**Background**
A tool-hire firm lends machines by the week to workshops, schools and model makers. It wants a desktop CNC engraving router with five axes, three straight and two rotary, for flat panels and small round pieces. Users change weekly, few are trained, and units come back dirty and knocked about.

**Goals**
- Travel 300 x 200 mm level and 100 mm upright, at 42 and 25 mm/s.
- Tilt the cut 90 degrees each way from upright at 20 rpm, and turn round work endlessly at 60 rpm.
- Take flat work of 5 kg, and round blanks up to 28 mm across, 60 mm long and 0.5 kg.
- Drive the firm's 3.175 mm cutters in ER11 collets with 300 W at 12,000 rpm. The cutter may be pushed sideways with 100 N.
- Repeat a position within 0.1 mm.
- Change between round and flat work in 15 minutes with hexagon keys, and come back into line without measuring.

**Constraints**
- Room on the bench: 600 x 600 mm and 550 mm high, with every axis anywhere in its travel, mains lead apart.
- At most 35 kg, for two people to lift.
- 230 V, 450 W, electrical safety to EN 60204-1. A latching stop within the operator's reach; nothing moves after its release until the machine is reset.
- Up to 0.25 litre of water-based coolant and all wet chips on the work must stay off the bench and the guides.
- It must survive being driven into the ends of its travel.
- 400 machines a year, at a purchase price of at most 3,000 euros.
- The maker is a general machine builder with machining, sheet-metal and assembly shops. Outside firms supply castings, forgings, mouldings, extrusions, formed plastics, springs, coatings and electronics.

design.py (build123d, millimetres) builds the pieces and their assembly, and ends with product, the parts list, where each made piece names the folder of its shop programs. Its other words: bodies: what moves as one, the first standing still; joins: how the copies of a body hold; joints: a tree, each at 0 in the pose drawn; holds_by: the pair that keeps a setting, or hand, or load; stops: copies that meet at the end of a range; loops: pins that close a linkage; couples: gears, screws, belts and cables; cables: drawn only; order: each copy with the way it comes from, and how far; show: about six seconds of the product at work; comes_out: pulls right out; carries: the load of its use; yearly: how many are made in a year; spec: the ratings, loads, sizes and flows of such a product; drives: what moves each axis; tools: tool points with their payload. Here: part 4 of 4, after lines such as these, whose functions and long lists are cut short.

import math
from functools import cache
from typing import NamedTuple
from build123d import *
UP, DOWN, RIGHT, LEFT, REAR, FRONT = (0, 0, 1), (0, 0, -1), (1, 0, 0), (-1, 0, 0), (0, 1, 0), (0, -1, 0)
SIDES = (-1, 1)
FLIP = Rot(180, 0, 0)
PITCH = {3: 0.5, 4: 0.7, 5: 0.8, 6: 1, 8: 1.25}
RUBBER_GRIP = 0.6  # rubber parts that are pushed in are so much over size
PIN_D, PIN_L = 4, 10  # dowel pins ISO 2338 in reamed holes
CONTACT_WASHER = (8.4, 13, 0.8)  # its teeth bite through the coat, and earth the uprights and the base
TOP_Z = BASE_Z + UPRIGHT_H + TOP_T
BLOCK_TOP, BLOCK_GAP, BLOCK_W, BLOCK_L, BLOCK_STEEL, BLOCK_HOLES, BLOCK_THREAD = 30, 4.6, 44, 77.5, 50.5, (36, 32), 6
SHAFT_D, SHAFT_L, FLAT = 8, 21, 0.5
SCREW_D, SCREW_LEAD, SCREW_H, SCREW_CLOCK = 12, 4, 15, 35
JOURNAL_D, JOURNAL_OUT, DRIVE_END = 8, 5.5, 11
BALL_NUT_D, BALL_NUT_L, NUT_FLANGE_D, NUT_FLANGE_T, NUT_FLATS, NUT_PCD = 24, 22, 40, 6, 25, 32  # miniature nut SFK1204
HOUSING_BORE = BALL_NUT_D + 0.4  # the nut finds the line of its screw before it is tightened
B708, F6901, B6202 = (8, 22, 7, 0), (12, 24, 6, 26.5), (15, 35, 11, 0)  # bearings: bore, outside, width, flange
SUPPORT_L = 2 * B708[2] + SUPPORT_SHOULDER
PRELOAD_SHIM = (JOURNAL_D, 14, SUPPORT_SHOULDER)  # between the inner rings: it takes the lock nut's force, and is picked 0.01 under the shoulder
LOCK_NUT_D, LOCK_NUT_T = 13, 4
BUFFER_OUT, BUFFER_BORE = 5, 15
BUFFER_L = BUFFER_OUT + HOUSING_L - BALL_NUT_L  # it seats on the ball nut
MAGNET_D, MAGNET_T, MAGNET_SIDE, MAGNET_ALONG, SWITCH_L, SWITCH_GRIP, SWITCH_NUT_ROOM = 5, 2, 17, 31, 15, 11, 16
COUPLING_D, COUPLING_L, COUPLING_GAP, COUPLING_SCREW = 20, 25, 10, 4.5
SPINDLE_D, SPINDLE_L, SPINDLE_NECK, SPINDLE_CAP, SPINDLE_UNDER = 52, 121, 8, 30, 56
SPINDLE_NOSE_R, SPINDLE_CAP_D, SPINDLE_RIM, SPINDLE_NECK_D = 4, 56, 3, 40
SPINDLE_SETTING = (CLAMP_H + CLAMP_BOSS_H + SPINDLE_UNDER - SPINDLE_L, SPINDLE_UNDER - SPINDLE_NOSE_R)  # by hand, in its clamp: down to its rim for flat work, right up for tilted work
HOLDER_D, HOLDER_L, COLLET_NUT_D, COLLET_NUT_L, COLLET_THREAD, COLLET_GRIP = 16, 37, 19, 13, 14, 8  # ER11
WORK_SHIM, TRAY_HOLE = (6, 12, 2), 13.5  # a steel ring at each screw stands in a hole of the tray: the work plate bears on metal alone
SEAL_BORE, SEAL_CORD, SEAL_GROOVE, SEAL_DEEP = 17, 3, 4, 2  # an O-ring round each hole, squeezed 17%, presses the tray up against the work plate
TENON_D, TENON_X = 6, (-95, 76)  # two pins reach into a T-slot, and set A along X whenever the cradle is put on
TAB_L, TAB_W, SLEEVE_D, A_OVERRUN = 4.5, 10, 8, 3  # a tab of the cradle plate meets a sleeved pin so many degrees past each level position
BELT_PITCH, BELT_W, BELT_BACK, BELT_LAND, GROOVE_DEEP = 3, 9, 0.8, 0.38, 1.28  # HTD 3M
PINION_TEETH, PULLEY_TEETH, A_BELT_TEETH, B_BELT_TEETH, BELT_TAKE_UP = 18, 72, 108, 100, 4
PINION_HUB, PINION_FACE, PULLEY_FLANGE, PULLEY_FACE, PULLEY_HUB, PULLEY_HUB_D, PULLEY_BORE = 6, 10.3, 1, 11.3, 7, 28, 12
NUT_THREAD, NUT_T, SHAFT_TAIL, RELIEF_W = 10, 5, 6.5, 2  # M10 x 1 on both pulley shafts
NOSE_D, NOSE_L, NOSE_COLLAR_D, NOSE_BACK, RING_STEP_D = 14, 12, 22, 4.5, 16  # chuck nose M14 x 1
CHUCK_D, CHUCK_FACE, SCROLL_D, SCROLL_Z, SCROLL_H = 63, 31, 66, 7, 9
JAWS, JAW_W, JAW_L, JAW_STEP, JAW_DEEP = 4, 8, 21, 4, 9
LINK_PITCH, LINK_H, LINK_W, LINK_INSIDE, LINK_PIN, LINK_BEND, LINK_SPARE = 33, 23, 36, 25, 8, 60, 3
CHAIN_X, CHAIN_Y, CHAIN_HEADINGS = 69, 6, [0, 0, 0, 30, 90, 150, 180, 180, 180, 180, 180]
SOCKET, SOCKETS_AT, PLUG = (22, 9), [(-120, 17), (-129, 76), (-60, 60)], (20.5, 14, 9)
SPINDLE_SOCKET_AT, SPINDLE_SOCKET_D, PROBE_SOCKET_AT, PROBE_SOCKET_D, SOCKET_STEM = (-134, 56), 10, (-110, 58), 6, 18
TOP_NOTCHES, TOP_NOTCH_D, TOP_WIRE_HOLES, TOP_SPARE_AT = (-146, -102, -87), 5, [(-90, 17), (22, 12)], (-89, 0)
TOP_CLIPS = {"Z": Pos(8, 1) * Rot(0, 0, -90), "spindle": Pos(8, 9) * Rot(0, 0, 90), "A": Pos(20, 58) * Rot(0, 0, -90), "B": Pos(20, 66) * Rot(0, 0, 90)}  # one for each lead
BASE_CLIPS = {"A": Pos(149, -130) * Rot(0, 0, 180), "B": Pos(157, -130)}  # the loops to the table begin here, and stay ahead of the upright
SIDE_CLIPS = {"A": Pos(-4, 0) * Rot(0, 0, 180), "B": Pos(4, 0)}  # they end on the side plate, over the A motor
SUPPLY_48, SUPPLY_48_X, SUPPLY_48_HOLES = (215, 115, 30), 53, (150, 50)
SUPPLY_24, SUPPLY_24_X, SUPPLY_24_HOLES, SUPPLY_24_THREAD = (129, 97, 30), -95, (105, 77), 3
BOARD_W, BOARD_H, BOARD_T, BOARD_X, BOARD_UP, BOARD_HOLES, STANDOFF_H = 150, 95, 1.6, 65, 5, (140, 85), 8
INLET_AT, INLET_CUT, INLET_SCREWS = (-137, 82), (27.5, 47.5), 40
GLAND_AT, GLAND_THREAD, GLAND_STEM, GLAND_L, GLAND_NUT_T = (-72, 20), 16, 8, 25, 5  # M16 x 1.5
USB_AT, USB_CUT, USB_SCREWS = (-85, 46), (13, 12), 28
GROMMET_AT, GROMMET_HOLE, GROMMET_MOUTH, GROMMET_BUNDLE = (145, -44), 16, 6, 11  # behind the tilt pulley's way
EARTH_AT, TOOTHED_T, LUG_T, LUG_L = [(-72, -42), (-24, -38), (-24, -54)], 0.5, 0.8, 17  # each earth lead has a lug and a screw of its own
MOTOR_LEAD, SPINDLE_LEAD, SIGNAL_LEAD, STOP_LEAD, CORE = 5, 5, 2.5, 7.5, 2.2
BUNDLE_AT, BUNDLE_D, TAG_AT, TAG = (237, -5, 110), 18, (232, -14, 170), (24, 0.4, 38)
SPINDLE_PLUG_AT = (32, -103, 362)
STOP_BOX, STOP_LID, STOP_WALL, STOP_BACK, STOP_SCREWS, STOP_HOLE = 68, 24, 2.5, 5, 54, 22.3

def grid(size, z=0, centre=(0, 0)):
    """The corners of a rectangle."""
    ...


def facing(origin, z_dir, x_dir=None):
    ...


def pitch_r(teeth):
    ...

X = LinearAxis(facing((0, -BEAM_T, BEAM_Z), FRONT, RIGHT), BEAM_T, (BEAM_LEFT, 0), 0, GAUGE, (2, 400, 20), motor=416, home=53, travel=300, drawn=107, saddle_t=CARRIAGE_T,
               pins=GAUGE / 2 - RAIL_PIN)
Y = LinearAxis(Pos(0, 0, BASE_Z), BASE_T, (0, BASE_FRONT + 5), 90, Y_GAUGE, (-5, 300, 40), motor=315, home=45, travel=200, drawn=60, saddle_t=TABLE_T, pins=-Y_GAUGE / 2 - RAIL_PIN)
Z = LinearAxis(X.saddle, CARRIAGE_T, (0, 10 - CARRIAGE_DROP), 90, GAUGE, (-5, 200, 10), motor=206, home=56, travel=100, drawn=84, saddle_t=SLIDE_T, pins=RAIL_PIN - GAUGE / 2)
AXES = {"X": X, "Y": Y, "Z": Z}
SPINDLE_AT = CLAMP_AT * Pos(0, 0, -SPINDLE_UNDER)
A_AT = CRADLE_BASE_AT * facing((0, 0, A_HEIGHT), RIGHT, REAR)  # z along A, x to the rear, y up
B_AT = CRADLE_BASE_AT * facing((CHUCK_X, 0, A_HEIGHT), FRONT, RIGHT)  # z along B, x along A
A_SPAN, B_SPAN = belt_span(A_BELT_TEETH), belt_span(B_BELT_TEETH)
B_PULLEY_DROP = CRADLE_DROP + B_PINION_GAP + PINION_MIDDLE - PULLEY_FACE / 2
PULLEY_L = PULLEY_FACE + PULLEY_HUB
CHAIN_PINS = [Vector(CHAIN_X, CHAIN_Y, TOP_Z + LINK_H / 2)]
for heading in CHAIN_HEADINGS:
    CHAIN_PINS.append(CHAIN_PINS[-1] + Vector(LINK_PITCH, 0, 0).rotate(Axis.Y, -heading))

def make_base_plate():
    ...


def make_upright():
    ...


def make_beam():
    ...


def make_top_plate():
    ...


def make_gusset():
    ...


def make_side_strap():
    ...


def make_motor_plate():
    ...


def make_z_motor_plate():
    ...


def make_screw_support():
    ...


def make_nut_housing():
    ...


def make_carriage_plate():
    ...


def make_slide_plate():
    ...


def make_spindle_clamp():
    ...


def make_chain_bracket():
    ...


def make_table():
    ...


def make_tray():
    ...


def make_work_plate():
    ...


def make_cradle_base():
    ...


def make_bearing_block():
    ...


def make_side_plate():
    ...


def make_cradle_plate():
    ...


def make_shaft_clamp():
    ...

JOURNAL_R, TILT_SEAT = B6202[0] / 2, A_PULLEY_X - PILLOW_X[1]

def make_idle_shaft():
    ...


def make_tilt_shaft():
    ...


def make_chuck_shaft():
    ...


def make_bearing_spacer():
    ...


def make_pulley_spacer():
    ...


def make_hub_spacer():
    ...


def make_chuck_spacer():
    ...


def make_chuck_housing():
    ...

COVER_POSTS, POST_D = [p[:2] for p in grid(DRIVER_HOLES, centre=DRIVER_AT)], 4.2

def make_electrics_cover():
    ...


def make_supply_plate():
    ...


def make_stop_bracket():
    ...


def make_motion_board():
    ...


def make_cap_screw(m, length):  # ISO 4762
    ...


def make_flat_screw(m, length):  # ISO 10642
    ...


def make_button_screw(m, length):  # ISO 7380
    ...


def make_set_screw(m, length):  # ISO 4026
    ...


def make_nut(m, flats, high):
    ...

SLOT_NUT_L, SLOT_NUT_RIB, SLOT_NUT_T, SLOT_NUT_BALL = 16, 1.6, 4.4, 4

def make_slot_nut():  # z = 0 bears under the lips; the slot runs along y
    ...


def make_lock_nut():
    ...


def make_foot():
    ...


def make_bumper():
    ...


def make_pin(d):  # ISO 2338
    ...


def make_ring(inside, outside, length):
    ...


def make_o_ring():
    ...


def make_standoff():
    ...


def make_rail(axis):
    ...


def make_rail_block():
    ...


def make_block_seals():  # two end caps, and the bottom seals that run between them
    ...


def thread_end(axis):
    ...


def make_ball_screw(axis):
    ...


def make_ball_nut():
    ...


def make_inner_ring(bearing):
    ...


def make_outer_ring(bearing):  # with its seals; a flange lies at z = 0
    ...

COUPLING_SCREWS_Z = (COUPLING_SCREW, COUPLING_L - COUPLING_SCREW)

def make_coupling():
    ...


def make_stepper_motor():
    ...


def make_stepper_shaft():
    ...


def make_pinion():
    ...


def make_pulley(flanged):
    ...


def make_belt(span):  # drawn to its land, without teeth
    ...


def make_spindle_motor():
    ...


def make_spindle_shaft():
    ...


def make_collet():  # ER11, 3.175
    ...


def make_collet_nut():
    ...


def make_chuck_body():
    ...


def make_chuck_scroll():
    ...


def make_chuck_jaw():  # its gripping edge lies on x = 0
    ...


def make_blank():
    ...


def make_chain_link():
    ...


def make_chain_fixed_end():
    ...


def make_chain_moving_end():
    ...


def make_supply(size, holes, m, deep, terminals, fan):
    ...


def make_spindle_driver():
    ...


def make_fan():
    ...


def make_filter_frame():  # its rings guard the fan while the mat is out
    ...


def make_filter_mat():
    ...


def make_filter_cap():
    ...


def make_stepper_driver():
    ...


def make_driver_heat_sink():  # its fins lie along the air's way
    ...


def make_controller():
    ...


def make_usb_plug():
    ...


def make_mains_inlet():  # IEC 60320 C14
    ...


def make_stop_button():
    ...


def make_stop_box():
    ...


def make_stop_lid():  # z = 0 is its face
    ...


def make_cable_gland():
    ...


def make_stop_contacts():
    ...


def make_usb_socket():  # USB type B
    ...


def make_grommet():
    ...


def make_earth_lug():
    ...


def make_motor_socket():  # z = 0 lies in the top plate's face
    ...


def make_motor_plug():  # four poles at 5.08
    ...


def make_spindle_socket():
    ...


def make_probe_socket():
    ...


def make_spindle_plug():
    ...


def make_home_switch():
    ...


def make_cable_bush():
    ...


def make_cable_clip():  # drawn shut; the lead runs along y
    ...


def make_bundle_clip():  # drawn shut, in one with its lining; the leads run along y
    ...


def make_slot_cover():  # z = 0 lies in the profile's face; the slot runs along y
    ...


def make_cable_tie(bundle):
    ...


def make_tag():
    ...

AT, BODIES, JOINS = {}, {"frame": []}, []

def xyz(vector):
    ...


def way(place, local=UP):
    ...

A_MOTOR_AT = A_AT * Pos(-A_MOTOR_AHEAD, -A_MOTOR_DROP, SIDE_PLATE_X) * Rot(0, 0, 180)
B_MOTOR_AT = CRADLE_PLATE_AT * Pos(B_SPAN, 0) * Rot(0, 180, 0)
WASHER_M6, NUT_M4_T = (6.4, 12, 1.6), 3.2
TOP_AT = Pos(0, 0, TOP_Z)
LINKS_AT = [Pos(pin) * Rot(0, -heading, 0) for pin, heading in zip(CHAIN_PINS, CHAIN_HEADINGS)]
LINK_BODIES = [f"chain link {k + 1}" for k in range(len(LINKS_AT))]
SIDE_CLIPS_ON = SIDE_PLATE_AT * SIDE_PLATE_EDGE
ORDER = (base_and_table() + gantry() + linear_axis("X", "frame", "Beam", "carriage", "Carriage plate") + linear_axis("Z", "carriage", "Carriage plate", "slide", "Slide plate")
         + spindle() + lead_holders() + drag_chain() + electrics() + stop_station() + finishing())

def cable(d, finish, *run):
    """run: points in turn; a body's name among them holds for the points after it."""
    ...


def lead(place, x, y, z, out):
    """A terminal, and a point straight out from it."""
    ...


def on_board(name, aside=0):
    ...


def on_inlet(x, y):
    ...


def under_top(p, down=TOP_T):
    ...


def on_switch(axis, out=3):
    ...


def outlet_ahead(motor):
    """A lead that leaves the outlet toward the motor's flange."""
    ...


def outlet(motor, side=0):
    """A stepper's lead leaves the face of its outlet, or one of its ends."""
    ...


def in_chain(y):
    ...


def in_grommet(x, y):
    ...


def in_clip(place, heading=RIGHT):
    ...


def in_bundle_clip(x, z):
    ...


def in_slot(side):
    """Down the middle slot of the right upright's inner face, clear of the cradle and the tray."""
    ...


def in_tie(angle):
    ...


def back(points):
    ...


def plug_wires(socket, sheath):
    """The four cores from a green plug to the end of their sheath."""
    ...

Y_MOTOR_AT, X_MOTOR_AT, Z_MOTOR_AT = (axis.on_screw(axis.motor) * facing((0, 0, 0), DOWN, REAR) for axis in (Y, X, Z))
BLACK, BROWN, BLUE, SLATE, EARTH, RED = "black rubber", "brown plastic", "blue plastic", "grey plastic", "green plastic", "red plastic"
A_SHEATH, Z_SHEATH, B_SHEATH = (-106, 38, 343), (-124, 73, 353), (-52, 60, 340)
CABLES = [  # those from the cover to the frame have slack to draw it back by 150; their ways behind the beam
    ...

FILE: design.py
    cable(SIGNAL_LEAD, BLACK, *on_board("Z home"), (70, 36, 290), (30, 26, 295), *back(under_top(TOP_WIRE_HOLES[1])), (*TOP_WIRE_HOLES[1], TOP_Z + 1), (*TOP_WIRE_HOLES[1], TOP_Z + 4), *in_chain(7),
          (-48, 6, 390), (-58, -14, 360), *back(on_switch(Z, 6))),
    cable(MOTOR_LEAD, BLACK, *on_board("Y"), (102, 40, 220), (126, 45, 216), (140, 45, 203), *in_grommet(-2.7, -1), (144, 48, 173), (151, 58, 162), *in_bundle_clip(-2.5, 0), (154, 95, 157),
          (153, 107, 142), (151, 111, 118), (128, 122, 72), (80, 134, 44), *back(outlet(Y_MOTOR_AT))),
    cable(MOTOR_LEAD, BLACK, *on_board("X"), (124, 32, 219), (138, 41, 213), (146, 44, 202), *in_grommet(2.7, -1), (150, 48, 173), (156, 58, 162), *in_bundle_clip(2.5, 0), (161, 92, 160),
          (171, 102, 159), (186, 103, 157), (201, 92, 155), (207, 70, 153), (214, 24, 150), (226, 1, 134), in_tie(180), (222, -4, 92), (232, 4, 80), (243, 6, 92),
          in_tie(60), (220, 0, 126), (204, -4, 150), (220, -8, 172), (233, -10, 146), in_tie(270), (232, -16, 94), (242, -18, 82), (250, -12, 94), in_tie(350), (246, -6, 128), (234, -12, 150),
          *lead(Pos(TAG_AT), 0, 0, -3, 6), (238, -20, 189), *back(outlet(X_MOTOR_AT))),
    *plug_wires(SOCKETS_AT[0], A_SHEATH), *plug_wires(SOCKETS_AT[1], Z_SHEATH), *plug_wires(SOCKETS_AT[2], B_SHEATH),
    cable(MOTOR_LEAD, BLACK, Z_SHEATH, (-118, 65, 353), (-106, 48, 336), (-88, 30, 326), (-50, 14, 323), *in_clip(TOP_AT * TOP_CLIPS["Z"]), *in_chain(-8), (-44, -14, 402), (-34, -32, 428), *back(outlet(Z_MOTOR_AT, -1))),
    cable(SPINDLE_LEAD, BLACK, (SPINDLE_SOCKET_AT[0] + 12, SPINDLE_SOCKET_AT[1] - 2, TOP_Z + 7), (-111, 49, 325), (-96, 46, 324), (-55, 34, 322), (-20, 14, 322), *in_clip(TOP_AT * TOP_CLIPS["spindle"]), *in_chain(-1), (-46, -3, 388), (-40, -20, 368), (0, -30, 366),
          (30, -44, 352), (34, -62, 332), "spindle case", (34, -78, 352), (33, -89, 380), (32, -101, 381), (Pos(SPINDLE_PLUG_AT) * Pos(0, 0, 8)).position),
    *[cable(CORE, colour, "spindle case", (Pos(SPINDLE_PLUG_AT) * Pos(x, 0, -8)).position, (SPINDLE_PLUG_AT[0] + x - 3, -108, z - 3), (12, -125, z + 2),
            *back(lead(SPINDLE_AT * facing((0, x, SPINDLE_L + (SPINDLE_RIM + SPINDLE_NECK) / 2), RIGHT), 0, 0, SPINDLE_NECK_D / 2, 10)))
      for x, z, colour in ((4, 348, RED), (-3, 352, BLACK))],
    cable(MOTOR_LEAD, BLACK, A_SHEATH, (-98, 42, 343), (-70, 46, 337), (-24, 55, 326), *in_clip(TOP_AT * TOP_CLIPS["A"]), (158, 60, 322), (181, 76, 323), (184, 94, 319), (183, 99, 290), (180, 98, 196), (160, 106, 166),
          (140, 110, 150), (140, 101, 140), (153, 80, 138), (158, 56, 136), *in_slot(1), (150, 26, 29), (149, -50, 28), *in_clip(Y.bed * BASE_CLIPS["A"], FRONT), (156, -168, 30),
          "table", (178, -206, 50), (187, -228, 86), (182, -230, 118), (162, -224, 142), *in_clip(SIDE_CLIPS_ON * SIDE_CLIPS["A"], LEFT), *back(outlet_ahead(A_MOTOR_AT))),
    cable(MOTOR_LEAD, BLACK, B_SHEATH, (-42, 62, 340), (-16, 65, 328), *in_clip(TOP_AT * TOP_CLIPS["B"]), (154, 67, 322), (174, 78, 323), (177, 94, 319), (176, 99, 290), (173, 98, 196), (153, 106, 166),
          (133, 110, 146), (136, 101, 133), (153, 78, 130), (158, 56, 127), *in_slot(-1), (156, 26, 33), (157, -50, 28), *in_clip(Y.bed * BASE_CLIPS["B"], FRONT), (165, -164, 31),
          "table", (181, -198, 51), (194, -218, 88), (187, -219, 122), (162, -214, 144), *in_clip(SIDE_CLIPS_ON * SIDE_CLIPS["B"], LEFT), (101, -212, 154), (91, -202, 169), (85, -182, 171), (84, -170, 150),
          (82, -168, 116), "cradle", *back(outlet(B_MOTOR_AT, -1))),
    *[cable(CORE, colour, *on_inlet(7 * s, -15.5), (INLET_AT[0] - 5.5 * s, 46, 266), *back(on_inlet(4 * s, 10.5)))
      for s, colour in ((1, BROWN), (-1, BLUE))],  # links from the inlet's fused live and its neutral to its switch
]

if __name__ == "__main__":
    assembly = Compound(children=[
        AT["Base plate"][0] * make_base_plate(),  # Base plate-1
        *[place * make_pin(PIN_D) for place in AT["Dowel pin"]],  # Dowel pin
        *[place * make_ring(*CONTACT_WASHER) for place in AT["Serrated contact washer"]],  # Serrated contact washer
        *[place * make_foot() for place in AT["Foot"]],  # Foot
        *[place * make_home_switch() for place in AT["Home switch"]],  # Home switch
        *[place * make_rail("Y") for place in AT["Y rail"]],  # Y rail
        *[place * make_rail_block() for place in AT["Rail block"]],  # Rail block
        *[place * make_block_seals() for place in AT["Block seals"]],  # Block seals
        AT["Y ball screw"][0] * make_ball_screw(Y),  # Y ball screw-1
        *[place * make_ball_nut() for place in AT["Ball nut"]],  # Ball nut
        *[place * make_nut_housing() for place in AT["Nut housing"]],  # Nut housing
        *[place * make_ring(BUFFER_BORE, HOUSING_BORE + RUBBER_GRIP, BUFFER_L) for place in AT["Buffer"]],  # Buffer
        *[place * make_ring(0, MAGNET_D, MAGNET_T) for place in AT["Magnet"]],  # Magnet
        *[place * make_screw_support() for place in AT["Screw support"]],  # Screw support
        *[place * make_outer_ring(B708) for place in AT["Bearing 708A outer ring"]],  # Bearing 708A outer ring
        *[place * make_inner_ring(B708) for place in AT["Bearing 708A inner ring"]],  # Bearing 708A inner ring
        *[place * make_ring(*PRELOAD_SHIM) for place in AT["Preload shim"]],  # Preload shim
        *[place * make_lock_nut() for place in AT["Lock nut, thread lock"]],  # Lock nut, thread lock
        *[place * make_coupling() for place in AT["Coupling"]],  # Coupling
        *[place * make_motor_plate() for place in AT["Motor plate"]],  # Motor plate
        *[place * make_bumper() for place in AT["Bumper"]],  # Bumper
        *[place * make_stepper_motor() for place in AT["Stepper motor"]],  # Stepper motor
        *[place * make_stepper_shaft() for place in AT["Stepper shaft"]],  # Stepper shaft
        AT["Table"][0] * make_table(),  # Table-1
        *[place * make_o_ring() for place in AT["O-ring"]],  # O-ring
        AT["Tray"][0] * make_tray(),  # Tray-1
        *[place * make_ring(*WORK_SHIM) for place in AT["Work plate shim"]],  # Work plate shim
        AT["Work plate"][0] * make_work_plate(),  # Work plate-1
        AT["Cradle plate"][0] * make_cradle_plate(),  # Cradle plate-1
        AT["Chuck housing"][0] * make_chuck_housing(),  # Chuck housing-1
        *[place * make_outer_ring(F6901) for place in AT["Bearing F6901 outer ring"]],  # Bearing F6901 outer ring
        *[place * make_inner_ring(F6901) for place in AT["Bearing F6901 inner ring"]],  # Bearing F6901 inner ring
        AT["Chuck shaft"][0] * make_chuck_shaft(),  # Chuck shaft-1
        AT["Hub spacer"][0] * make_hub_spacer(),  # Hub spacer-1
        AT["Chuck spacer"][0] * make_chuck_spacer(),  # Chuck spacer-1
        AT["Chuck pulley"][0] * make_pulley(False),  # Chuck pulley-1
        *[place * make_nut(NUT_THREAD, 16, NUT_T) for place in AT["Pulley nut, thread lock"]],  # Pulley nut, thread lock

        *[place * make_shaft_clamp() for place in AT["Shaft clamp"]],  # Shaft clamp
        AT["Idle shaft"][0] * make_idle_shaft(),  # Idle shaft-1
        AT["Tilt shaft"][0] * make_tilt_shaft(),  # Tilt shaft-1
        *[place * make_pinion() for place in AT["Motor pulley"]],  # Motor pulley
        AT["B belt"][0] * make_belt(B_SPAN),  # B belt-1
        AT["Chuck body"][0] * make_chuck_body(),  # Chuck body-1
        AT["Chuck scroll"][0] * make_chuck_scroll(),  # Chuck scroll-1
        *[place * make_chuck_jaw() for place in AT["Chuck jaw"]],  # Chuck jaw
        *[place * make_bearing_block() for place in AT["Bearing block"]],  # Bearing block
        *[place * make_outer_ring(B6202) for place in AT["Bearing 6202 outer ring"]],  # Bearing 6202 outer ring
        *[place * make_inner_ring(B6202) for place in AT["Bearing 6202 inner ring"]],  # Bearing 6202 inner ring
        *[place * make_bearing_spacer() for place in AT["Bearing spacer"]],  # Bearing spacer
        AT["Cradle base"][0] * make_cradle_base(),  # Cradle base-1
        *[place * make_pin(TENON_D) for place in AT["Tenon pin"]],  # Tenon pin
        *[place * make_ring(PIN_D - RUBBER_GRIP / 2, SLEEVE_D, TAB_L) for place in AT["Stop sleeve"]],  # Stop sleeve
        AT["Side plate"][0] * make_side_plate(),  # Side plate-1
        AT["Pulley spacer"][0] * make_pulley_spacer(),  # Pulley spacer-1
        AT["Tilt pulley"][0] * make_pulley(True),  # Tilt pulley-1
        AT["A belt"][0] * make_belt(A_SPAN),  # A belt-1
        *[place * make_ring(*WASHER_M6) for place in AT["Washer M6"]],  # Washer M6
        *[place * make_upright() for place in AT["Upright"]],  # Upright
        *[place * make_slot_nut() for place in AT["Slot nut"]],  # Slot nut
        *[place * make_gusset() for place in AT["Gusset"]],  # Gusset
        AT["Side strap"][0] * make_side_strap(),  # Side strap-1
        AT["Stop bracket"][0] * make_stop_bracket(),  # Stop bracket-1
        AT["Supply plate"][0] * make_supply_plate(),  # Supply plate-1
        AT["Supply 24 V"][0] * make_supply(SUPPLY_24, SUPPLY_24_HOLES, 3, SUPPLY_24_THREAD, 7, False),  # Supply 24 V-1
        AT["Beam"][0] * make_beam(),  # Beam-1
        *[place * make_ring(4.3, 8, TOOTHED_T) for place in AT["Toothed lock washer"]],  # Toothed lock washer
        *[place * make_earth_lug() for place in AT["Earth lug"]],  # Earth lug
        *[place * make_standoff() for place in AT["Board standoff"]],  # Board standoff
        AT["Motion board"][0] * make_motion_board(),  # Motion board-1
        AT["Controller module"][0] * make_controller(),  # Controller module-1
        *[place * make_stepper_driver() for place in AT["Stepper driver"]],  # Stepper driver
        *[place * make_driver_heat_sink() for place in AT["Driver heat sink"]],  # Driver heat sink
        AT["USB plug"][0] * make_usb_plug(),  # USB plug-1
        AT["Top plate"][0] * make_top_plate(),  # Top plate-1
        *[place * make_motor_socket() for place in AT["Motor socket"]],  # Motor socket
        *[place * make_motor_plug() for place in AT["Motor plug"]],  # Motor plug
        *[place * make_cable_bush() for place in AT["Cable bush"]],  # Cable bush
        AT["Spindle socket"][0] * make_spindle_socket(),  # Spindle socket-1
        AT["Probe socket"][0] * make_probe_socket(),  # Probe socket-1
        *[place * make_rail("X") for place in AT["X rail"]],  # X rail
        AT["X ball screw"][0] * make_ball_screw(X),  # X ball screw-1
        AT["Carriage plate"][0] * make_carriage_plate(),  # Carriage plate-1
        *[place * make_rail("Z") for place in AT["Z rail"]],  # Z rail
        AT["Z ball screw"][0] * make_ball_screw(Z),  # Z ball screw-1
        AT["Z motor plate"][0] * make_z_motor_plate(),  # Z motor plate-1
        AT["Slide plate"][0] * make_slide_plate(),  # Slide plate-1
        AT["Spindle clamp"][0] * make_spindle_clamp(),  # Spindle clamp-1
        AT["Spindle motor"][0] * make_spindle_motor(),  # Spindle motor-1
        AT["Spindle shaft"][0] * make_spindle_shaft(),  # Spindle shaft-1
        AT["Collet"][0] * make_collet(),  # Collet-1
        AT["Collet nut"][0] * make_collet_nut(),  # Collet nut-1
        AT["Slot cover"][0] * make_slot_cover(),  # Slot cover-1
        AT["Bundle clip"][0] * make_bundle_clip(),  # Bundle clip-1
        *[place * make_cable_clip() for place in AT["Cable clip"]],  # Cable clip
        AT["Chain bracket"][0] * make_chain_bracket(),  # Chain bracket-1
        AT["Chain fixed end"][0] * make_chain_fixed_end(),  # Chain fixed end-1
        AT["Chain moving end"][0] * make_chain_moving_end(),  # Chain moving end-1
        *[place * make_chain_link() for place in AT["Chain link"]],  # Chain link
        AT["Electrics cover"][0] * make_electrics_cover(),  # Electrics cover-1
        *[place * make_ring(3, POST_D, STANDOFF_H) for place in AT["Clinch standoff"]],  # Clinch standoff
        AT["Spindle driver"][0] * make_spindle_driver(),  # Spindle driver-1
        AT["Fan"][0] * make_fan(),  # Fan-1
        AT["Filter frame"][0] * make_filter_frame(),  # Filter frame-1
        AT["Filter mat"][0] * make_filter_mat(),  # Filter mat-1
        AT["Filter cap"][0] * make_filter_cap(),  # Filter cap-1
        AT["Grommet"][0] * make_grommet(),  # Grommet-1
        AT["Relief tie"][0] * make_cable_tie(GROMMET_BUNDLE),  # Relief tie-1
        AT["Mains inlet"][0] * make_mains_inlet(),  # Mains inlet-1
        *[place * make_cable_gland() for place in AT["Cable gland"]],  # Cable gland
        AT["Gland nut"][0] * make_nut(GLAND_THREAD, 22, GLAND_NUT_T),  # Gland nut-1
        AT["Stop box"][0] * make_stop_box(),  # Stop box-1
        AT["Stop box lid"][0] * make_stop_lid(),  # Stop box lid-1
        AT["Stop button"][0] * make_stop_button(),  # Stop button-1
        AT["Stop button nut"][0] * make_ring(22, 29, 6),  # Stop button nut-1
        AT["Stop contacts"][0] * make_stop_contacts(),  # Stop contacts-1
        AT["USB socket"][0] * make_usb_socket(),  # USB socket-1
        AT["Supply 48 V"][0] * make_supply(SUPPLY_48, SUPPLY_48_HOLES, 4, 4, 9, True),  # Supply 48 V-1
        AT["Cable tie"][0] * make_cable_tie(BUNDLE_D),  # Cable tie-1
        AT["Cable tag"][0] * make_tag(),  # Cable tag-1
        AT["Spindle plug"][0] * make_spindle_plug(),  # Spindle plug-1
        AT["Blank"][0] * make_blank(),  # Blank-1
        *[place * make_button_screw(3, 5) for place in AT["Button screw M3x5, thread lock"]],  # Button screw M3x5, thread lock
        *[place * make_button_screw(3, 8) for place in AT["Button screw M3x8"]],  # Button screw M3x8
        *[place * make_button_screw(4, 10) for place in AT["Button screw M4x10"]],  # Button screw M4x10
        *[place * make_button_screw(4, 5) for place in AT["Button screw M4x5, thread lock"]],  # Button screw M4x5, thread lock
        *[place * make_button_screw(4, 8) for place in AT["Button screw M4x8"]],  # Button screw M4x8
        *[place * make_button_screw(4, 8) for place in AT["Button screw M4x8, thread lock"]],  # Button screw M4x8, thread lock
        AT["Button screw M6x8, thread lock"][0] * make_button_screw(6, 8),  # Button screw M6x8, thread lock-1
        *[place * make_cap_screw(3, 12) for place in AT["Cap screw M3x12, thread lock"]],  # Cap screw M3x12, thread lock
        *[place * make_cap_screw(3, 6) for place in AT["Cap screw M3x6, thread lock"]],  # Cap screw M3x6, thread lock
        *[place * make_cap_screw(3, 8) for place in AT["Cap screw M3x8"]],  # Cap screw M3x8
        *[place * make_cap_screw(4, 10) for place in AT["Cap screw M4x10, thread lock"]],  # Cap screw M4x10, thread lock
        *[place * make_cap_screw(4, 8) for place in AT["Cap screw M4x8, thread lock"]],  # Cap screw M4x8, thread lock
        *[place * make_cap_screw(5, 10) for place in AT["Cap screw M5x10, thread lock"]],  # Cap screw M5x10, thread lock
        *[place * make_cap_screw(5, 8) for place in AT["Cap screw M5x8, thread lock"]],  # Cap screw M5x8, thread lock
        *[place * make_cap_screw(5, 12) for place in AT["Cap screw M5x12, thread lock"]],  # Cap screw M5x12, thread lock
        *[place * make_cap_screw(5, 16) for place in AT["Cap screw M5x16"]],  # Cap screw M5x16
        *[place * make_cap_screw(5, 16) for place in AT["Cap screw M5x16, nylon patch"]],  # Cap screw M5x16, nylon patch
        *[place * make_cap_screw(5, 20) for place in AT["Cap screw M5x20"]],  # Cap screw M5x20
        *[place * make_cap_screw(5, 30) for place in AT["Cap screw M5x30, thread lock"]],  # Cap screw M5x30, thread lock
        *[place * make_cap_screw(6, 12) for place in AT["Cap screw M6x12, thread lock"]],  # Cap screw M6x12, thread lock
        *[place * make_cap_screw(6, 16) for place in AT["Cap screw M6x16"]],  # Cap screw M6x16
        *[place * make_cap_screw(6, 65) for place in AT["Cap screw M6x65, thread lock"]],  # Cap screw M6x65, thread lock
        *[place * make_cap_screw(8, 25) for place in AT["Cap screw M8x25"]],  # Cap screw M8x25
        *[place * make_flat_screw(3, 12) for place in AT["Countersunk screw M3x12, thread lock"]],  # Countersunk screw M3x12, thread lock
        *[place * make_flat_screw(3, 8) for place in AT["Countersunk screw M3x8"]],  # Countersunk screw M3x8
        *[place * make_flat_screw(3, 25) for place in AT["Countersunk screw M3x25"]],  # Countersunk screw M3x25
        *[place * make_flat_screw(5, 20) for place in AT["Countersunk screw M5x20, thread lock"]],  # Countersunk screw M5x20, thread lock
        *[place * make_flat_screw(5, 16) for place in AT["Countersunk screw M5x16"]],  # Countersunk screw M5x16
        *[place * make_nut(3, 5.5, 2.4) for place in AT["Nut M3"]],  # Nut M3
        *[place * make_nut(4, 7, NUT_M4_T) for place in AT["Nut M4"]],  # Nut M4
        *[place * make_set_screw(4, 4) for place in AT["Set screw M4x4, thread lock"]],  # Set screw M4x4, thread lock
        *[place * make_set_screw(4, 6) for place in AT["Set screw M4x6, thread lock"]],  # Set screw M4x6, thread lock
        *[place * make_cap_screw(4, 10) for place in AT["Stainless screw M4x10"]],  # Stainless screw M4x10
        *[place * make_cap_screw(4, 10) for place in AT["Stainless screw M4x10, thread lock"]],  # Stainless screw M4x10, thread lock
        *[place * make_cap_screw(4, 16) for place in AT["Stainless screw M4x16, thread lock"]],  # Stainless screw M4x16, thread lock
        *[place * make_cap_screw(6, 30) for place in AT["Stainless screw M6x30"]],  # Stainless screw M6x30
        AT["Thin nut M10x1"][0] * make_nut(NUT_THREAD, 16, NUT_T),  # Thin nut M10x1-1
        *[place * make_nut(6, 10, 3.2) for place in AT["Thin nut M6"]],  # Thin nut M6
    ])


def made(folder, material, finish, **more):
    return {"folder": folder, "material": material, "finish": finish, **more}


def unit(name, material, finish, grams, **more):
    return {"bought": name, "material": material, "finish": finish, "grams": grams, **more}


def thread(male, d, pitch, start, end):
    return {"male": male, "d": d, "pitch": pitch, "from": xyz(start), "to": xyz(end)}


def tapped_in(points, m, deep, direction=DOWN):
    return [thread(False, m, PITCH[m], p, Vector(p) + Vector(direction) * deep) for p in points]


def nut_thread(start):
    return thread(True, NUT_THREAD, 1, (0, 0, start + PULLEY_L - 0.5), (0, 0, start + PULLEY_L + SHAFT_TAIL))


ALU, STEEL, C45 = "aluminium 6061-T6", "mild steel S235", "steel C45"
DARK, GREY, BRIGHT, BLACKENED = "#55534f anodised aluminium", "#8c8a86 anodised aluminium", "aluminium", "blackened steel"
RAIL = "profile rail and carriage 20, standard, cut to length, 17.8 kN"
BALL_SCREW = "ball screw and nut SFK1204, 12 x 4, cut to length with machined ends"
STEPPER = "NEMA stepper motor 23, 56 x 56, D shaft 8, 1.2 N m, 2 A"
SPINDLE = "brushed spindle motor 52 mm, 48 V 300 W, 12000 rpm, with ER11 holder"  # the user clamps a cutter in its collet; the work is taken at the collet nut
CHUCK = "four-jaw scroll chuck K02-63, M14 x 1"  # screwed on with thread lock, as B turns both ways; its scroll and jaws stand as they grip the blank
CHAIN = "drag chain 18 x 25, bend radius 32, with end brackets"  # the leads are tied to its moving end too
STOP = "emergency stop station, insulated box 68 x 68 x 68 with M16 entry, latching mushroom, two NC contacts 250 V 10 A"
FILTER = "fan filter 50 mm with finger guard, foam mat and clip-on cap"
STANDARDS = {"Cap": "ISO4762", "Stainless": "ISO4762", "Countersunk": "ISO10642", "Button": "ISO7380", "Set": "ISO4026"}
STAINLESS = ("Stainless", "Button", "Countersunk screw M3", "Countersunk screw M5x16")  # bright where they stand in the tray or carry the earth

PIECES = {
    "Base plate": made("base_plate", ALU, DARK),
    "Upright": made("upright", "aluminium 6063-T6", BRIGHT),
    "Beam": made("beam", ALU, DARK),
    "Top plate": made("top_plate", ALU, GREY),
    "Gusset": made("gusset", STEEL, BLACKENED),
    "Side strap": made("side_strap", STEEL, BLACKENED),
    "Motor plate": made("motor_plate", STEEL, BLACKENED),
    "Z motor plate": made("z_motor_plate", STEEL, BLACKENED),
    "Screw support": made("screw_support", ALU, GREY),
    "Nut housing": made("nut_housing", ALU, BRIGHT),
    "Carriage plate": made("carriage_plate", ALU, DARK),
    "Slide plate": made("slide_plate", ALU, DARK),
    "Spindle clamp": made("spindle_clamp", ALU, "#a4a4a6 anodised aluminium"),
    "Chain bracket": made("chain_bracket", STEEL, BLACKENED),
    "Stop bracket": made("stop_bracket", STEEL, BLACKENED),
    "Table": made("table", ALU, DARK),
    "Tray": made("tray", "ABS", "#33322f plastic"),
    "Work plate": made("work_plate", ALU, BRIGHT),
    "Cradle base": made("cradle_base", ALU, BRIGHT),
    "Bearing block": made("bearing_block", ALU, BRIGHT),
    "Side plate": made("side_plate", ALU, BRIGHT),
    "Cradle plate": made("cradle_plate", ALU, BRIGHT),
    "Shaft clamp": made("shaft_clamp", ALU, BRIGHT),
    "Idle shaft": made("idle_shaft", C45, BLACKENED),
    "Tilt shaft": made("tilt_shaft", C45, BLACKENED, threads=[nut_thread(TILT_SEAT)]),
    "Chuck shaft": made("chuck_shaft", C45, BLACKENED, threads=[nut_thread(B_PULLEY_DROP), thread(True, NOSE_D, 1, (0, 0, -NOSE_BACK - RELIEF_W), (0, 0, -NOSE_BACK - NOSE_L))]),
    "Bearing spacer": made("bearing_spacer", C45, BLACKENED),
    "Pulley spacer": made("pulley_spacer", C45, BLACKENED),
    "Chuck spacer": made("chuck_spacer", C45, BLACKENED),
    "Hub spacer": made("hub_spacer", C45, BLACKENED),
    "Chuck housing": made("chuck_housing", ALU, BRIGHT),
    "Electrics cover": made("electrics_cover", "galvanised steel DX51D", "zinc steel"),
    "Supply plate": made("supply_plate", "aluminium 5052-H32", BRIGHT),
    "Motion board": made("motion_board", "FR4", "green plastic"),

    **{f"{name} rail": unit(RAIL, "bearing steel", "ground steel", round(2.21 * axis.rail[1])) for name, axis in AXES.items()},
    "Rail block": unit(RAIL, "bearing steel", "#4a4845 steel", 280, threads=tapped_in(grid(BLOCK_HOLES, BLOCK_TOP), 5, BLOCK_THREAD)),
    "Block seals": unit(RAIL, "acetal (POM)", "#1f9a5c plastic", 20),
    **{f"{name} ball screw": unit(BALL_SCREW, "bearing steel", "bright steel", round(0.78 * thread_end(axis)),
                                  threads=[thread(True, SCREW_D, SCREW_LEAD, (0, 0, SUPPORT_L), (0, 0, thread_end(axis))),
                                           thread(True, JOURNAL_D, 1, (0, 0, -JOURNAL_OUT), (0, 0, 1))]) for name, axis in AXES.items()},
    "Ball nut": unit(BALL_SCREW, "bearing steel", "grey steel", 85, threads=[thread(False, SCREW_D, SCREW_LEAD, (0, 0, -BALL_NUT_L), (0, 0, NUT_FLANGE_T))]),
    "Lock nut, thread lock": unit("slotted round lock nut M8 x 1, 13 x 4", "steel", "bright steel", 2, threads=[thread(False, JOURNAL_D, 1, (0, 0, 0), (0, 0, -LOCK_NUT_T))]),
    "Coupling": unit("single-disc coupling 20 x 25, bores 8 and 8, 1 N m, 2 N m peak", "aluminium", BRIGHT, 16,  # stiff across: the motor's bearings carry the screw's end
                     threads=tapped_in([(COUPLING_D / 2, 0, z) for z in COUPLING_SCREWS_Z], 4, (COUPLING_D - SHAFT_D) / 2, LEFT)),
    "Buffer": unit("polyurethane spring tube 25 x 15, 90 Shore A, cut to length", "TPU", "black rubber", 8),
    "Bumper": unit("self-adhesive polyurethane pad 18 x 8 x 3, 90 Shore A", "TPU", "black rubber", 0.5),
    "Stop sleeve": unit("polyurethane tube 8 x 4, 90 Shore A, cut to length", "TPU", "black rubber", 0.2),
    "Dowel pin": {"bought": f"ISO2338 {PIN_D}x{PIN_L}"},
    "Tenon pin": {"bought": f"ISO2338 {TENON_D}x{PIN_L}", "finish": "stainless steel"},
    "Preload shim": unit("ground shim ring 8 x 14 x 2, in steps of 0.01", "spring steel", "ground steel", 1.6),
    "Work plate shim": unit("shim ring DIN 988 6 x 12 x 2", "stainless steel 304", "stainless steel", 1.3),
    "Magnet": {"bought": "MAGNET 5x2"},
    "Home switch": unit("Hall home switch M6 x 15, NPN, 5 V", "brass", "nickel", 3, threads=[thread(True, 6, 1, (0, 0, 0), (0, 0, -SWITCH_L))]),
    "Thin nut M6": {"bought": "ISO4035 M6"},
    "Stepper motor": unit(STEPPER, "laminated steel", "black paint", 680),
    "Stepper shaft": unit(STEPPER, "stainless steel 303", "ground steel", 20),
    **{f"Bearing 708A {ring} ring": unit("angular contact ball bearing 708A-2RZ, 8 x 22 x 7, 30 degrees, 1.45 kN axial", "bearing steel", "bright steel", grams)
       for ring, grams in (("inner", 4), ("outer", 8))},
    **{f"Bearing F6901 {ring} ring": unit("flanged ball bearing F6901-2RS, 12 x 24 x 6", "bearing steel", "bright steel", grams) for ring, grams in (("inner", 4), ("outer", 8))},
    "Bearing 6202 inner ring": {"bought": "BEARING 6202"},
    "Bearing 6202 outer ring": {"bought": "BEARING 6202"},
    "Motor pulley": unit(f"timing pulley HTD 3M, {PINION_TEETH} teeth, 9 mm belt, bore 8", "aluminium 6061", BRIGHT, 8,
                         threads=tapped_in([(pitch_r(PINION_TEETH), 0, PINION_HUB / 2)], 4, pitch_r(PINION_TEETH) - SHAFT_D / 2, LEFT)),
    **{name: unit(f"timing pulley HTD 3M, {PULLEY_TEETH} teeth, 9 mm belt, bore 12{kind}", "aluminium 6061", BRIGHT, 115,
                  threads=tapped_in([(PULLEY_HUB_D / 2, 0, PULLEY_L - PULLEY_HUB / 2)], 4, (PULLEY_HUB_D - PULLEY_BORE) / 2, LEFT))
       for name, kind in (("Tilt pulley", ", flanged"), ("Chuck pulley", ""))},
    **{f"{name} belt": unit(f"timing belt HTD 3M, 3 mm pitch, 9 wide, endless, {teeth * BELT_PITCH} long, {teeth} teeth", "rubber", "black rubber", 6, flexible=True)
       for name, teeth in (("A", A_BELT_TEETH), ("B", B_BELT_TEETH))},
    "Pulley nut, thread lock": {"bought": "ISO4035 M10x1"},
    "Thin nut M10x1": {"bought": "ISO4035 M10x1"},
    "Spindle motor": unit(SPINDLE, "steel", "chrome", 880),
    "Spindle shaft": unit(SPINDLE, "steel", "grey steel", 70, threads=[thread(True, COLLET_THREAD, 0.75, (0, 0, 1 - HOLDER_L), (0, 0, -HOLDER_L - COLLET_GRIP))]),
    "Collet": unit("collet ER11, 3.175", "spring steel", "bright steel", 6),
    "Collet nut": unit("collet nut ER11-A, M14 x 0.75", "steel", BLACKENED, 10, threads=[thread(False, COLLET_THREAD, 0.75, (0, 0, 0), (0, 0, -COLLET_GRIP - 2))]),
    "Chuck body": unit(CHUCK, "steel", "bright steel", 350, threads=[thread(False, NOSE_D, 1, (0, 0, NOSE_BACK), (0, 0, CHUCK_FACE - JAW_DEEP))]),
    "Chuck scroll": unit(CHUCK, "steel", BLACKENED, 110),
    "Chuck jaw": unit(CHUCK, "steel", "bright steel", 18),
    "Chain link": unit(CHAIN, "PA6-GF30", "black plastic", 12),
    "Chain fixed end": unit(CHAIN, "PA6-GF30", "black plastic", 9),
    "Chain moving end": unit(CHAIN, "PA6-GF30", "black plastic", 9),
    "Foot": unit("rubber foot 20 x 10, screwed", "rubber", "black rubber", 3),
    "Slot nut": unit("slot nut M6 with sprung ball, for 30 series profile, slot 8", "steel", "zinc steel", 8, threads=tapped_in([(0, 0, SLOT_NUT_RIB)], 6, SLOT_NUT_RIB + SLOT_NUT_T)),
    "Supply 24 V": unit("enclosed power supply 24 V 108 W, 4.5 A, 129 x 97 x 30", "aluminium", BRIGHT, 340, threads=tapped_in(grid(SUPPLY_24_HOLES), 3, SUPPLY_24_THREAD, UP)),
    "Supply 48 V": unit("enclosed power supply 48 V 350 W, 7.3 A, 215 x 115 x 30", "aluminium", BRIGHT, 760, threads=tapped_in(grid(SUPPLY_48_HOLES), 4, 4, UP)),
    "Spindle driver": unit("PWM spindle motor driver 12 to 60 V, 10 A", "FR4", "green plastic", 70),
    "Board standoff": unit("hexagon standoff M3 x 8, male and female", "brass", "brass", 1.6, threads=[thread(True, 3, PITCH[3], (0, 0, 0), (0, 0, -6)), *tapped_in([(0, 0, STANDOFF_H)], 3, 6)]),
    "Clinch standoff": {"bought": "STANDOFF M3x8"},
    "Controller module": unit("controller module Raspberry Pi Pico, with pin headers", "FR4", "green plastic", 6),
    "Stepper driver": unit("stepper driver module DRV8825, with pin headers, 2.2 A with heat sink and forced air", "FR4", "#5a2a7a plastic", 2.5),
    "Driver heat sink": unit("heat sink 14 x 9 x 12 with thermal adhesive", "aluminium", BRIGHT, 2),
    "USB plug": unit("USB micro-B plug, angled up, moulded on the panel socket's lead", "PVC", "black plastic", 2),
    "Fan": unit("axial fan 50 x 15, 24 V 2.4 W, 25 m3/h", "PBT", "black plastic", 28),
    "Filter frame": unit(FILTER, "ABS", "black plastic", 4),
    "Filter mat": unit(FILTER, "polyurethane foam", "#202020 rubber", 0.3),
    "Filter cap": unit(FILTER, "ABS", "black plastic", 3),
    "Cable gland": unit("cable gland M16 x 1.5, nylon, for 4.5 to 10 mm", "PA6", "black plastic", 7, threads=[thread(True, GLAND_THREAD, 1.5, (0, 0, 0), (0, 0, -GLAND_STEM))]),
    "Gland nut": unit("lock nut M16 x 1.5, nylon", "PA6", "black plastic", 1.5, threads=[thread(False, GLAND_THREAD, 1.5, (0, 0, 0), (0, 0, GLAND_NUT_T))]),
    "Stop box": unit(STOP, "polycarbonate", "black plastic", 60,
                     threads=[thread(False, GLAND_THREAD, 1.5, (0, 0, 0), (0, 0, STOP_BACK)), *tapped_in(grid((STOP_SCREWS, STOP_SCREWS)), 4, 8, UP)]),
    "Stop box lid": unit(STOP, "polycarbonate", "yellow plastic", 35),
    "Mains inlet": unit("IEC C14 inlet with two-pole switch and fuse T5A, 250 V", "PA6", "black plastic", 25),
    "Stop button": unit(STOP, "PA6", "red plastic", 30, threads=[thread(True, 22, 1.5, (0, 0, 0), (0, 0, -13))]),
    "Stop button nut": unit(STOP, "PA6", "black plastic", 3, threads=[thread(False, 22, 1.5, (0, 0, 0), (0, 0, 6))]),
    "Stop contacts": unit(STOP, "PA6", "black plastic", 30),
    "USB socket": unit("USB-B panel socket with lead", "PVC", "black plastic", 15, threads=tapped_in([(s * USB_SCREWS / 2, 0, 0) for s in SIDES], 3, 7)),
    "Grommet": unit("rubber grommet 16 x 12 x 1.5", "rubber", "black rubber", 1),
    "Cable bush": unit("rubber cable bush for a 5 mm hole", "rubber", "black rubber", 0.3),
    "Cable clip": unit("nylon P-clip 5 mm, 10 wide, M3, black", "PA6", "black plastic", 0.6, flexible=True),
    "Bundle clip": unit("rubber-lined P-clip DIN 3016, 10 mm, 15 wide, M6", "steel", "black rubber", 8),
    "Slot cover": unit("cover strip for 30 series profile, slot 8, cut to length", "PP", "black plastic", 0.4, flexible=True),
    "O-ring": {"bought": f"ORING {SEAL_BORE}x{SEAL_CORD}"},
    "Washer M6": {"bought": "ISO7089 M6", "finish": "stainless steel"},
    "Earth lug": unit("ring terminal M4, 1.5 mm2", "copper", "tin", 1),
    "Toothed lock washer": unit("toothed lock washer DIN 6797 A 4.3", "spring steel", "zinc steel", 0.1),
    "Serrated contact washer": unit("serrated contact washer 8.4 x 13 x 0.8", "spring steel", BLACKENED, 0.5),
    "Motor socket": unit("panel socket 5.08 with screw flange, four poles, 10 A", "PA6", "#58b060 plastic", 4),
    "Motor plug": unit("screw terminal plug 5.08, four poles, 10 A", "PA6", "#6cc070 plastic", 6),
    "Spindle socket": unit("latching panel connector, three poles, 10 A", "PA6", "black plastic", 8, threads=[thread(True, SPINDLE_SOCKET_D, 1, (0, 0, 0), (0, 0, -SOCKET_STEM))]),
    "Probe socket": unit("insulated two-pole jack socket 3.5 mm, long M6 stem", "PA6", "red plastic", 3, threads=[thread(True, PROBE_SOCKET_D, 1, (0, 0, 0), (0, 0, -SOCKET_STEM))]),
    "Spindle plug": unit("latching wire connector, two poles, 10 A", "PA6", "white plastic", 3),
    **dict.fromkeys(("Cable tie", "Relief tie"), unit("cable tie 3.6 x 140, nylon, 180 N", "pa66", "white plastic", 0.7, flexible=True)),
    "Cable tag": unit("cable tag 24 x 38", "PP", "#e8dcdc plastic", 0.4, flexible=True),
    "Blank": unit("machinable resin blank 32 x 68", "bakelite", "#b4521e plastic", 70, prop=True),
    "Nut M3": {"bought": "ISO4032 M3"},
    "Nut M4": {"bought": "ISO4032 M4"},
    **{name: {"bought": f"{STANDARDS[name.split()[0]]} {name.split()[2].rstrip(',')}", "finish": "stainless steel" if name.startswith(STAINLESS) else BLACKENED} for name in AT if " screw M" in name},
}

LINEAR = {"Y": ("frame", "table", "Table-1", 42), "X": ("frame", "carriage", "Carriage plate-1", 42), "Z": ("carriage", "slide", "Slide plate-1", 25)}  # bed, saddle, its plate, mm/s


def hinge(name, on, moves, place, **more):
    return {"name": name, "type": "hinge", "on": on, "moves": moves, "at": xyz(place.position), "axis": way(place), **more}


def linear_words(k, name):
    """Joints, couple, stops and drive of the k-th linear axis to be built."""
    axis, (bed, saddle, plate, speed) = AXES[name], LINEAR[name]
    low, high, motor = -axis.drawn, axis.travel - axis.drawn, k + 2 * (k > 1)
    first = {"after": {"Y": 120}} if name == "Z" else {}
    return {"joints": [{**hinge(name, bed, saddle, axis.on_screw(axis.home + axis.drawn)), "type": "slide", "range": [low, high], **first}, hinge(f"{name} screw", bed, f"{name} screw", axis.on_screw(0))],
            "couples": [{"follows": f"{name} screw", "drive": name, "ratio": -360 / SCREW_LEAD, "between": [f"{name} ball screw-1", f"Ball nut-{k}"], "unit": True}],
            "stops": [{"joint": name, "at": low, "between": [f"Buffer-{k}", f"Screw support-{k}"]}, {"joint": name, "at": high, "between": [plate, f"Bumper-{2 * k}"]}],
            "drives": [{"joint": name, "by": [f"Stepper motor-{motor}", f"Stepper shaft-{motor}"], "rated": 700, "peak": 1200, "speed": speed}]}


def linear(word):
    return [entry for k, name in enumerate(LINEAR, 1) for entry in linear_words(k, name)[word]]


def turns_of(headings):
    return [b - a for a, b in zip([0] + headings, headings)]


def chain_joints():
    turns = turns_of(CHAIN_HEADINGS)
    return [hinge(body, before, body, place * facing((0, 0, 0), FRONT), range=[-turn, LINK_BEND + LINK_SPARE - turn], limp=True)
            for before, body, place, turn in zip(["frame"] + LINK_BODIES, LINK_BODIES, LINKS_AT, turns)]


def rolled_chain(x):
    """How far the links turn when the carriage moves by x: their pins follow two straights and a half circle."""
    def on_path(s, straight):
        a = min(max((s - straight) / LINK_PITCH, 0), math.pi)
        return min(s, straight) + LINK_PITCH * math.sin(a) - max(s - straight - math.pi * LINK_PITCH, 0), LINK_PITCH * (1 - math.cos(a))

    straight = CHAIN_HEADINGS.count(0) * LINK_PITCH
    for _ in range(12):
        s, pins = 0, [(0, 0)]
        for _ in LINKS_AT:
            for _ in range(12):
                s += LINK_PITCH - math.dist(on_path(s, straight), pins[-1])
            pins.append(on_path(s, straight))
        straight += (CHAIN_PINS[-1].X - CHAIN_X + x - pins[-1][0]) / 2
    headings = [math.degrees(math.atan2(b[1] - a[1], b[0] - a[0])) for a, b in zip(pins, pins[1:])]
    turns = {body: round(now - drawn, 3) + 0 for body, now, drawn in zip(LINK_BODIES, turns_of(headings), turns_of(CHAIN_HEADINGS))}
    return {body: turn for body, turn in turns.items() if body not in (LINK_BODIES[4], LINK_BODIES[6])}  # these two close the loop


def job(*stages):
    steps, pose, clock = [], dict.fromkeys([*"XYZAB", "spindle setting"], 0), 0
    for seconds, goal in stages:
        parts, running = max(1, math.ceil(abs(goal.get("X", pose["X"]) - pose["X"]) / 8)), seconds * ("spindle setting" not in goal)
        for k in range(1, parts + 1):
            move = {name: round(now + (goal.get(name, now) - now) * k / parts, 2) for name, now in pose.items()}
            steps.append({"move": {**move, "spindle": round(1080 * (clock + running * k / parts)), **rolled_chain(move["X"])}, "seconds": round(seconds / parts, 3), "steady": parts > 1})
        pose, clock = {**pose, **goal}, clock + running
    return steps


product = {
    "name": "Five-axis desktop CNC engraving router",
    "yearly": 400,
    "pieces": PIECES,
    "bodies": BODIES,
    "joins": JOINS,
    "joints": [
        *linear("joints"),
        {**hinge("spindle setting", "slide", "spindle case", SPINDLE_AT), "type": "slide", "range": list(SPINDLE_SETTING), "holds_by": ["Spindle motor-1", "Spindle clamp-1"], "comes_out": True},
        hinge("spindle", "spindle case", "spindle", SPINDLE_AT * FLIP),
        # 90 each way from upright. With the spindle set high and Z up, a cutter that stands out 20 clears the whole sweep of the blank by 2.7
        hinge("A", "table", "cradle", A_AT * FLIP, range=[-A_OVERRUN, 180 + A_OVERRUN], after={"spindle setting": SPINDLE_SETTING[1], "Z": Z.travel - Z.drawn, "Y": -50}),
        hinge("A rotor", "table", "A rotor", A_MOTOR_AT * FLIP),
        hinge("B", "cradle", "chuck", B_AT),
        hinge("B rotor", "cradle", "B rotor", B_MOTOR_AT * FLIP),
        *chain_joints(),
    ],
    "loops": [{"between": [LINK_BODIES[-1], "carriage"], "at": xyz(CHAIN_PINS[-1]), "axis": list(FRONT)}],
    "couples": [
        *linear("couples"),
        {"follows": "A rotor", "drive": "A", "between": ["Motor pulley-2", "Tilt pulley-1"], "belt": "A belt-1"},
        {"follows": "B rotor", "drive": "B", "between": ["Motor pulley-1", "Chuck pulley-1"], "belt": "B belt-1"},
    ],
    "stops": [
        *linear("stops"),
        {"joint": "spindle setting", "at": SPINDLE_SETTING[0], "between": ["Spindle motor-1", "Spindle clamp-1"]},
        {"joint": "A", "at": -A_OVERRUN, "between": ["Cradle plate-1", "Stop sleeve-2"]},  # A is homed against this one, and rests on a stop if the power fails
        {"joint": "A", "at": 180 + A_OVERRUN, "between": ["Cradle plate-1", "Stop sleeve-1"]},
    ],
    "drives": [
        *linear("drives"),
        {"joint": "A", "by": ["Stepper motor-3", "Stepper shaft-3"], "rated": 1.9, "peak": 2.9, "speed": 120},  # across A it holds 44 N at the jaws, 19 N at the blank's end
        {"joint": "B", "by": ["Stepper motor-2", "Stepper shaft-2"], "rated": 1.9, "peak": 2.9, "speed": 360},
        {"joint": "spindle", "by": ["Spindle motor-1", "Spindle shaft-1"], "rated": 0.24, "peak": 0.28, "speed": 72000},  # 0.038 N m an ampere, up to the supply's 7.3 A
    ],
    "tools": [{"on": "Collet nut-1", "at": xyz((SPINDLE_AT * Pos(0, 0, -HOLDER_L - COLLET_NUT_L)).position), "payload_kg": 0.05},
              {"on": "Chuck body-1", "at": xyz((B_AT * Pos(0, 0, CHUCK_FACE)).position), "payload_kg": 0.5}],
    "carries": [{"on": ["Work plate-1"], "newtons": 50}],
    # Mains 230 V, 3.5 A at full load: inlet with fuse T5A > two links > its switch > four-core flex > both contacts of the stop button > both supplies, so the button cuts every drive.
    #   Earth, one lead to a lug: inlet > cover > 48 V supply and beam; beam > 24 V supply and top plate; top plate > contact washers > uprights > base.
    # 48 V, 7.3 A: supply > PWM driver (10 A) > black connector on the top plate > drag chain > white plug > spindle (6.3 A). The driver takes its PWM signal from the motion board.
    # 24 V, 4.5 A: supply > motion board > five DRV8825 drivers with heat sinks, set to 1.4 A a phase for X, Y and Z and 1.2 A for A and B (at most 0.5 A each from the rail), and the fan (0.1 A).
    #   All the fan's air passes the heat sinks. The drivers' fault lines reach the controller, which halts every axis if one drops out.
    #   X and Y motors: grommet > clip on the right upright > behind it. Z motor: green plug > drag chain. A and B motors: green plugs > slot of the right upright > loop beside the tray.
    # 5 V, 0.5 A: regulator on the motion board > controller module and the Hall home switches of X (behind the beam), Y (under the base) and Z (drag chain).
    #   USB keeps the controller alive after a stop; it sees the rail fall, and starts nothing until it is reset. The probe's two leads run to the red socket.
    # There are no brakes and no encoders; A is homed on its stop, and B's zero is taken from the work. The board's plugs are not drawn on the leads
    "cables": CABLES,
    "order": ORDER,
    "show": job((0.4, {"spindle setting": SPINDLE_SETTING[1]}), (0.5, {"X": 3, "Y": 82, "Z": -50}), (0.3, {"Z": -84}), (0.8, {"Y": 48, "B": -360}),
                (0.4, {"Z": 0}), (0.4, {"A": 45}), (0.2, {"Z": -23}), (0.7, {"B": -720}),
                (0.6, {"Z": 16, "A": 90, "Y": -11}), (0.2, {"Z": -7}), (0.6, {"X": 16, "B": -1080}),
                (0.5, {"X": 64, "Z": 16}), (0.7, {"X": 0, "Y": 0, "A": 0}), (0.3, {"Z": 0, "spindle setting": 0})),
    "spec": {
        "grams": 27000,
        "volts": 230, "watts": 450,
        "loads": [{"on": "Collet nut-1", "newtons": 100, "way": list(RIGHT)}],
    },
}
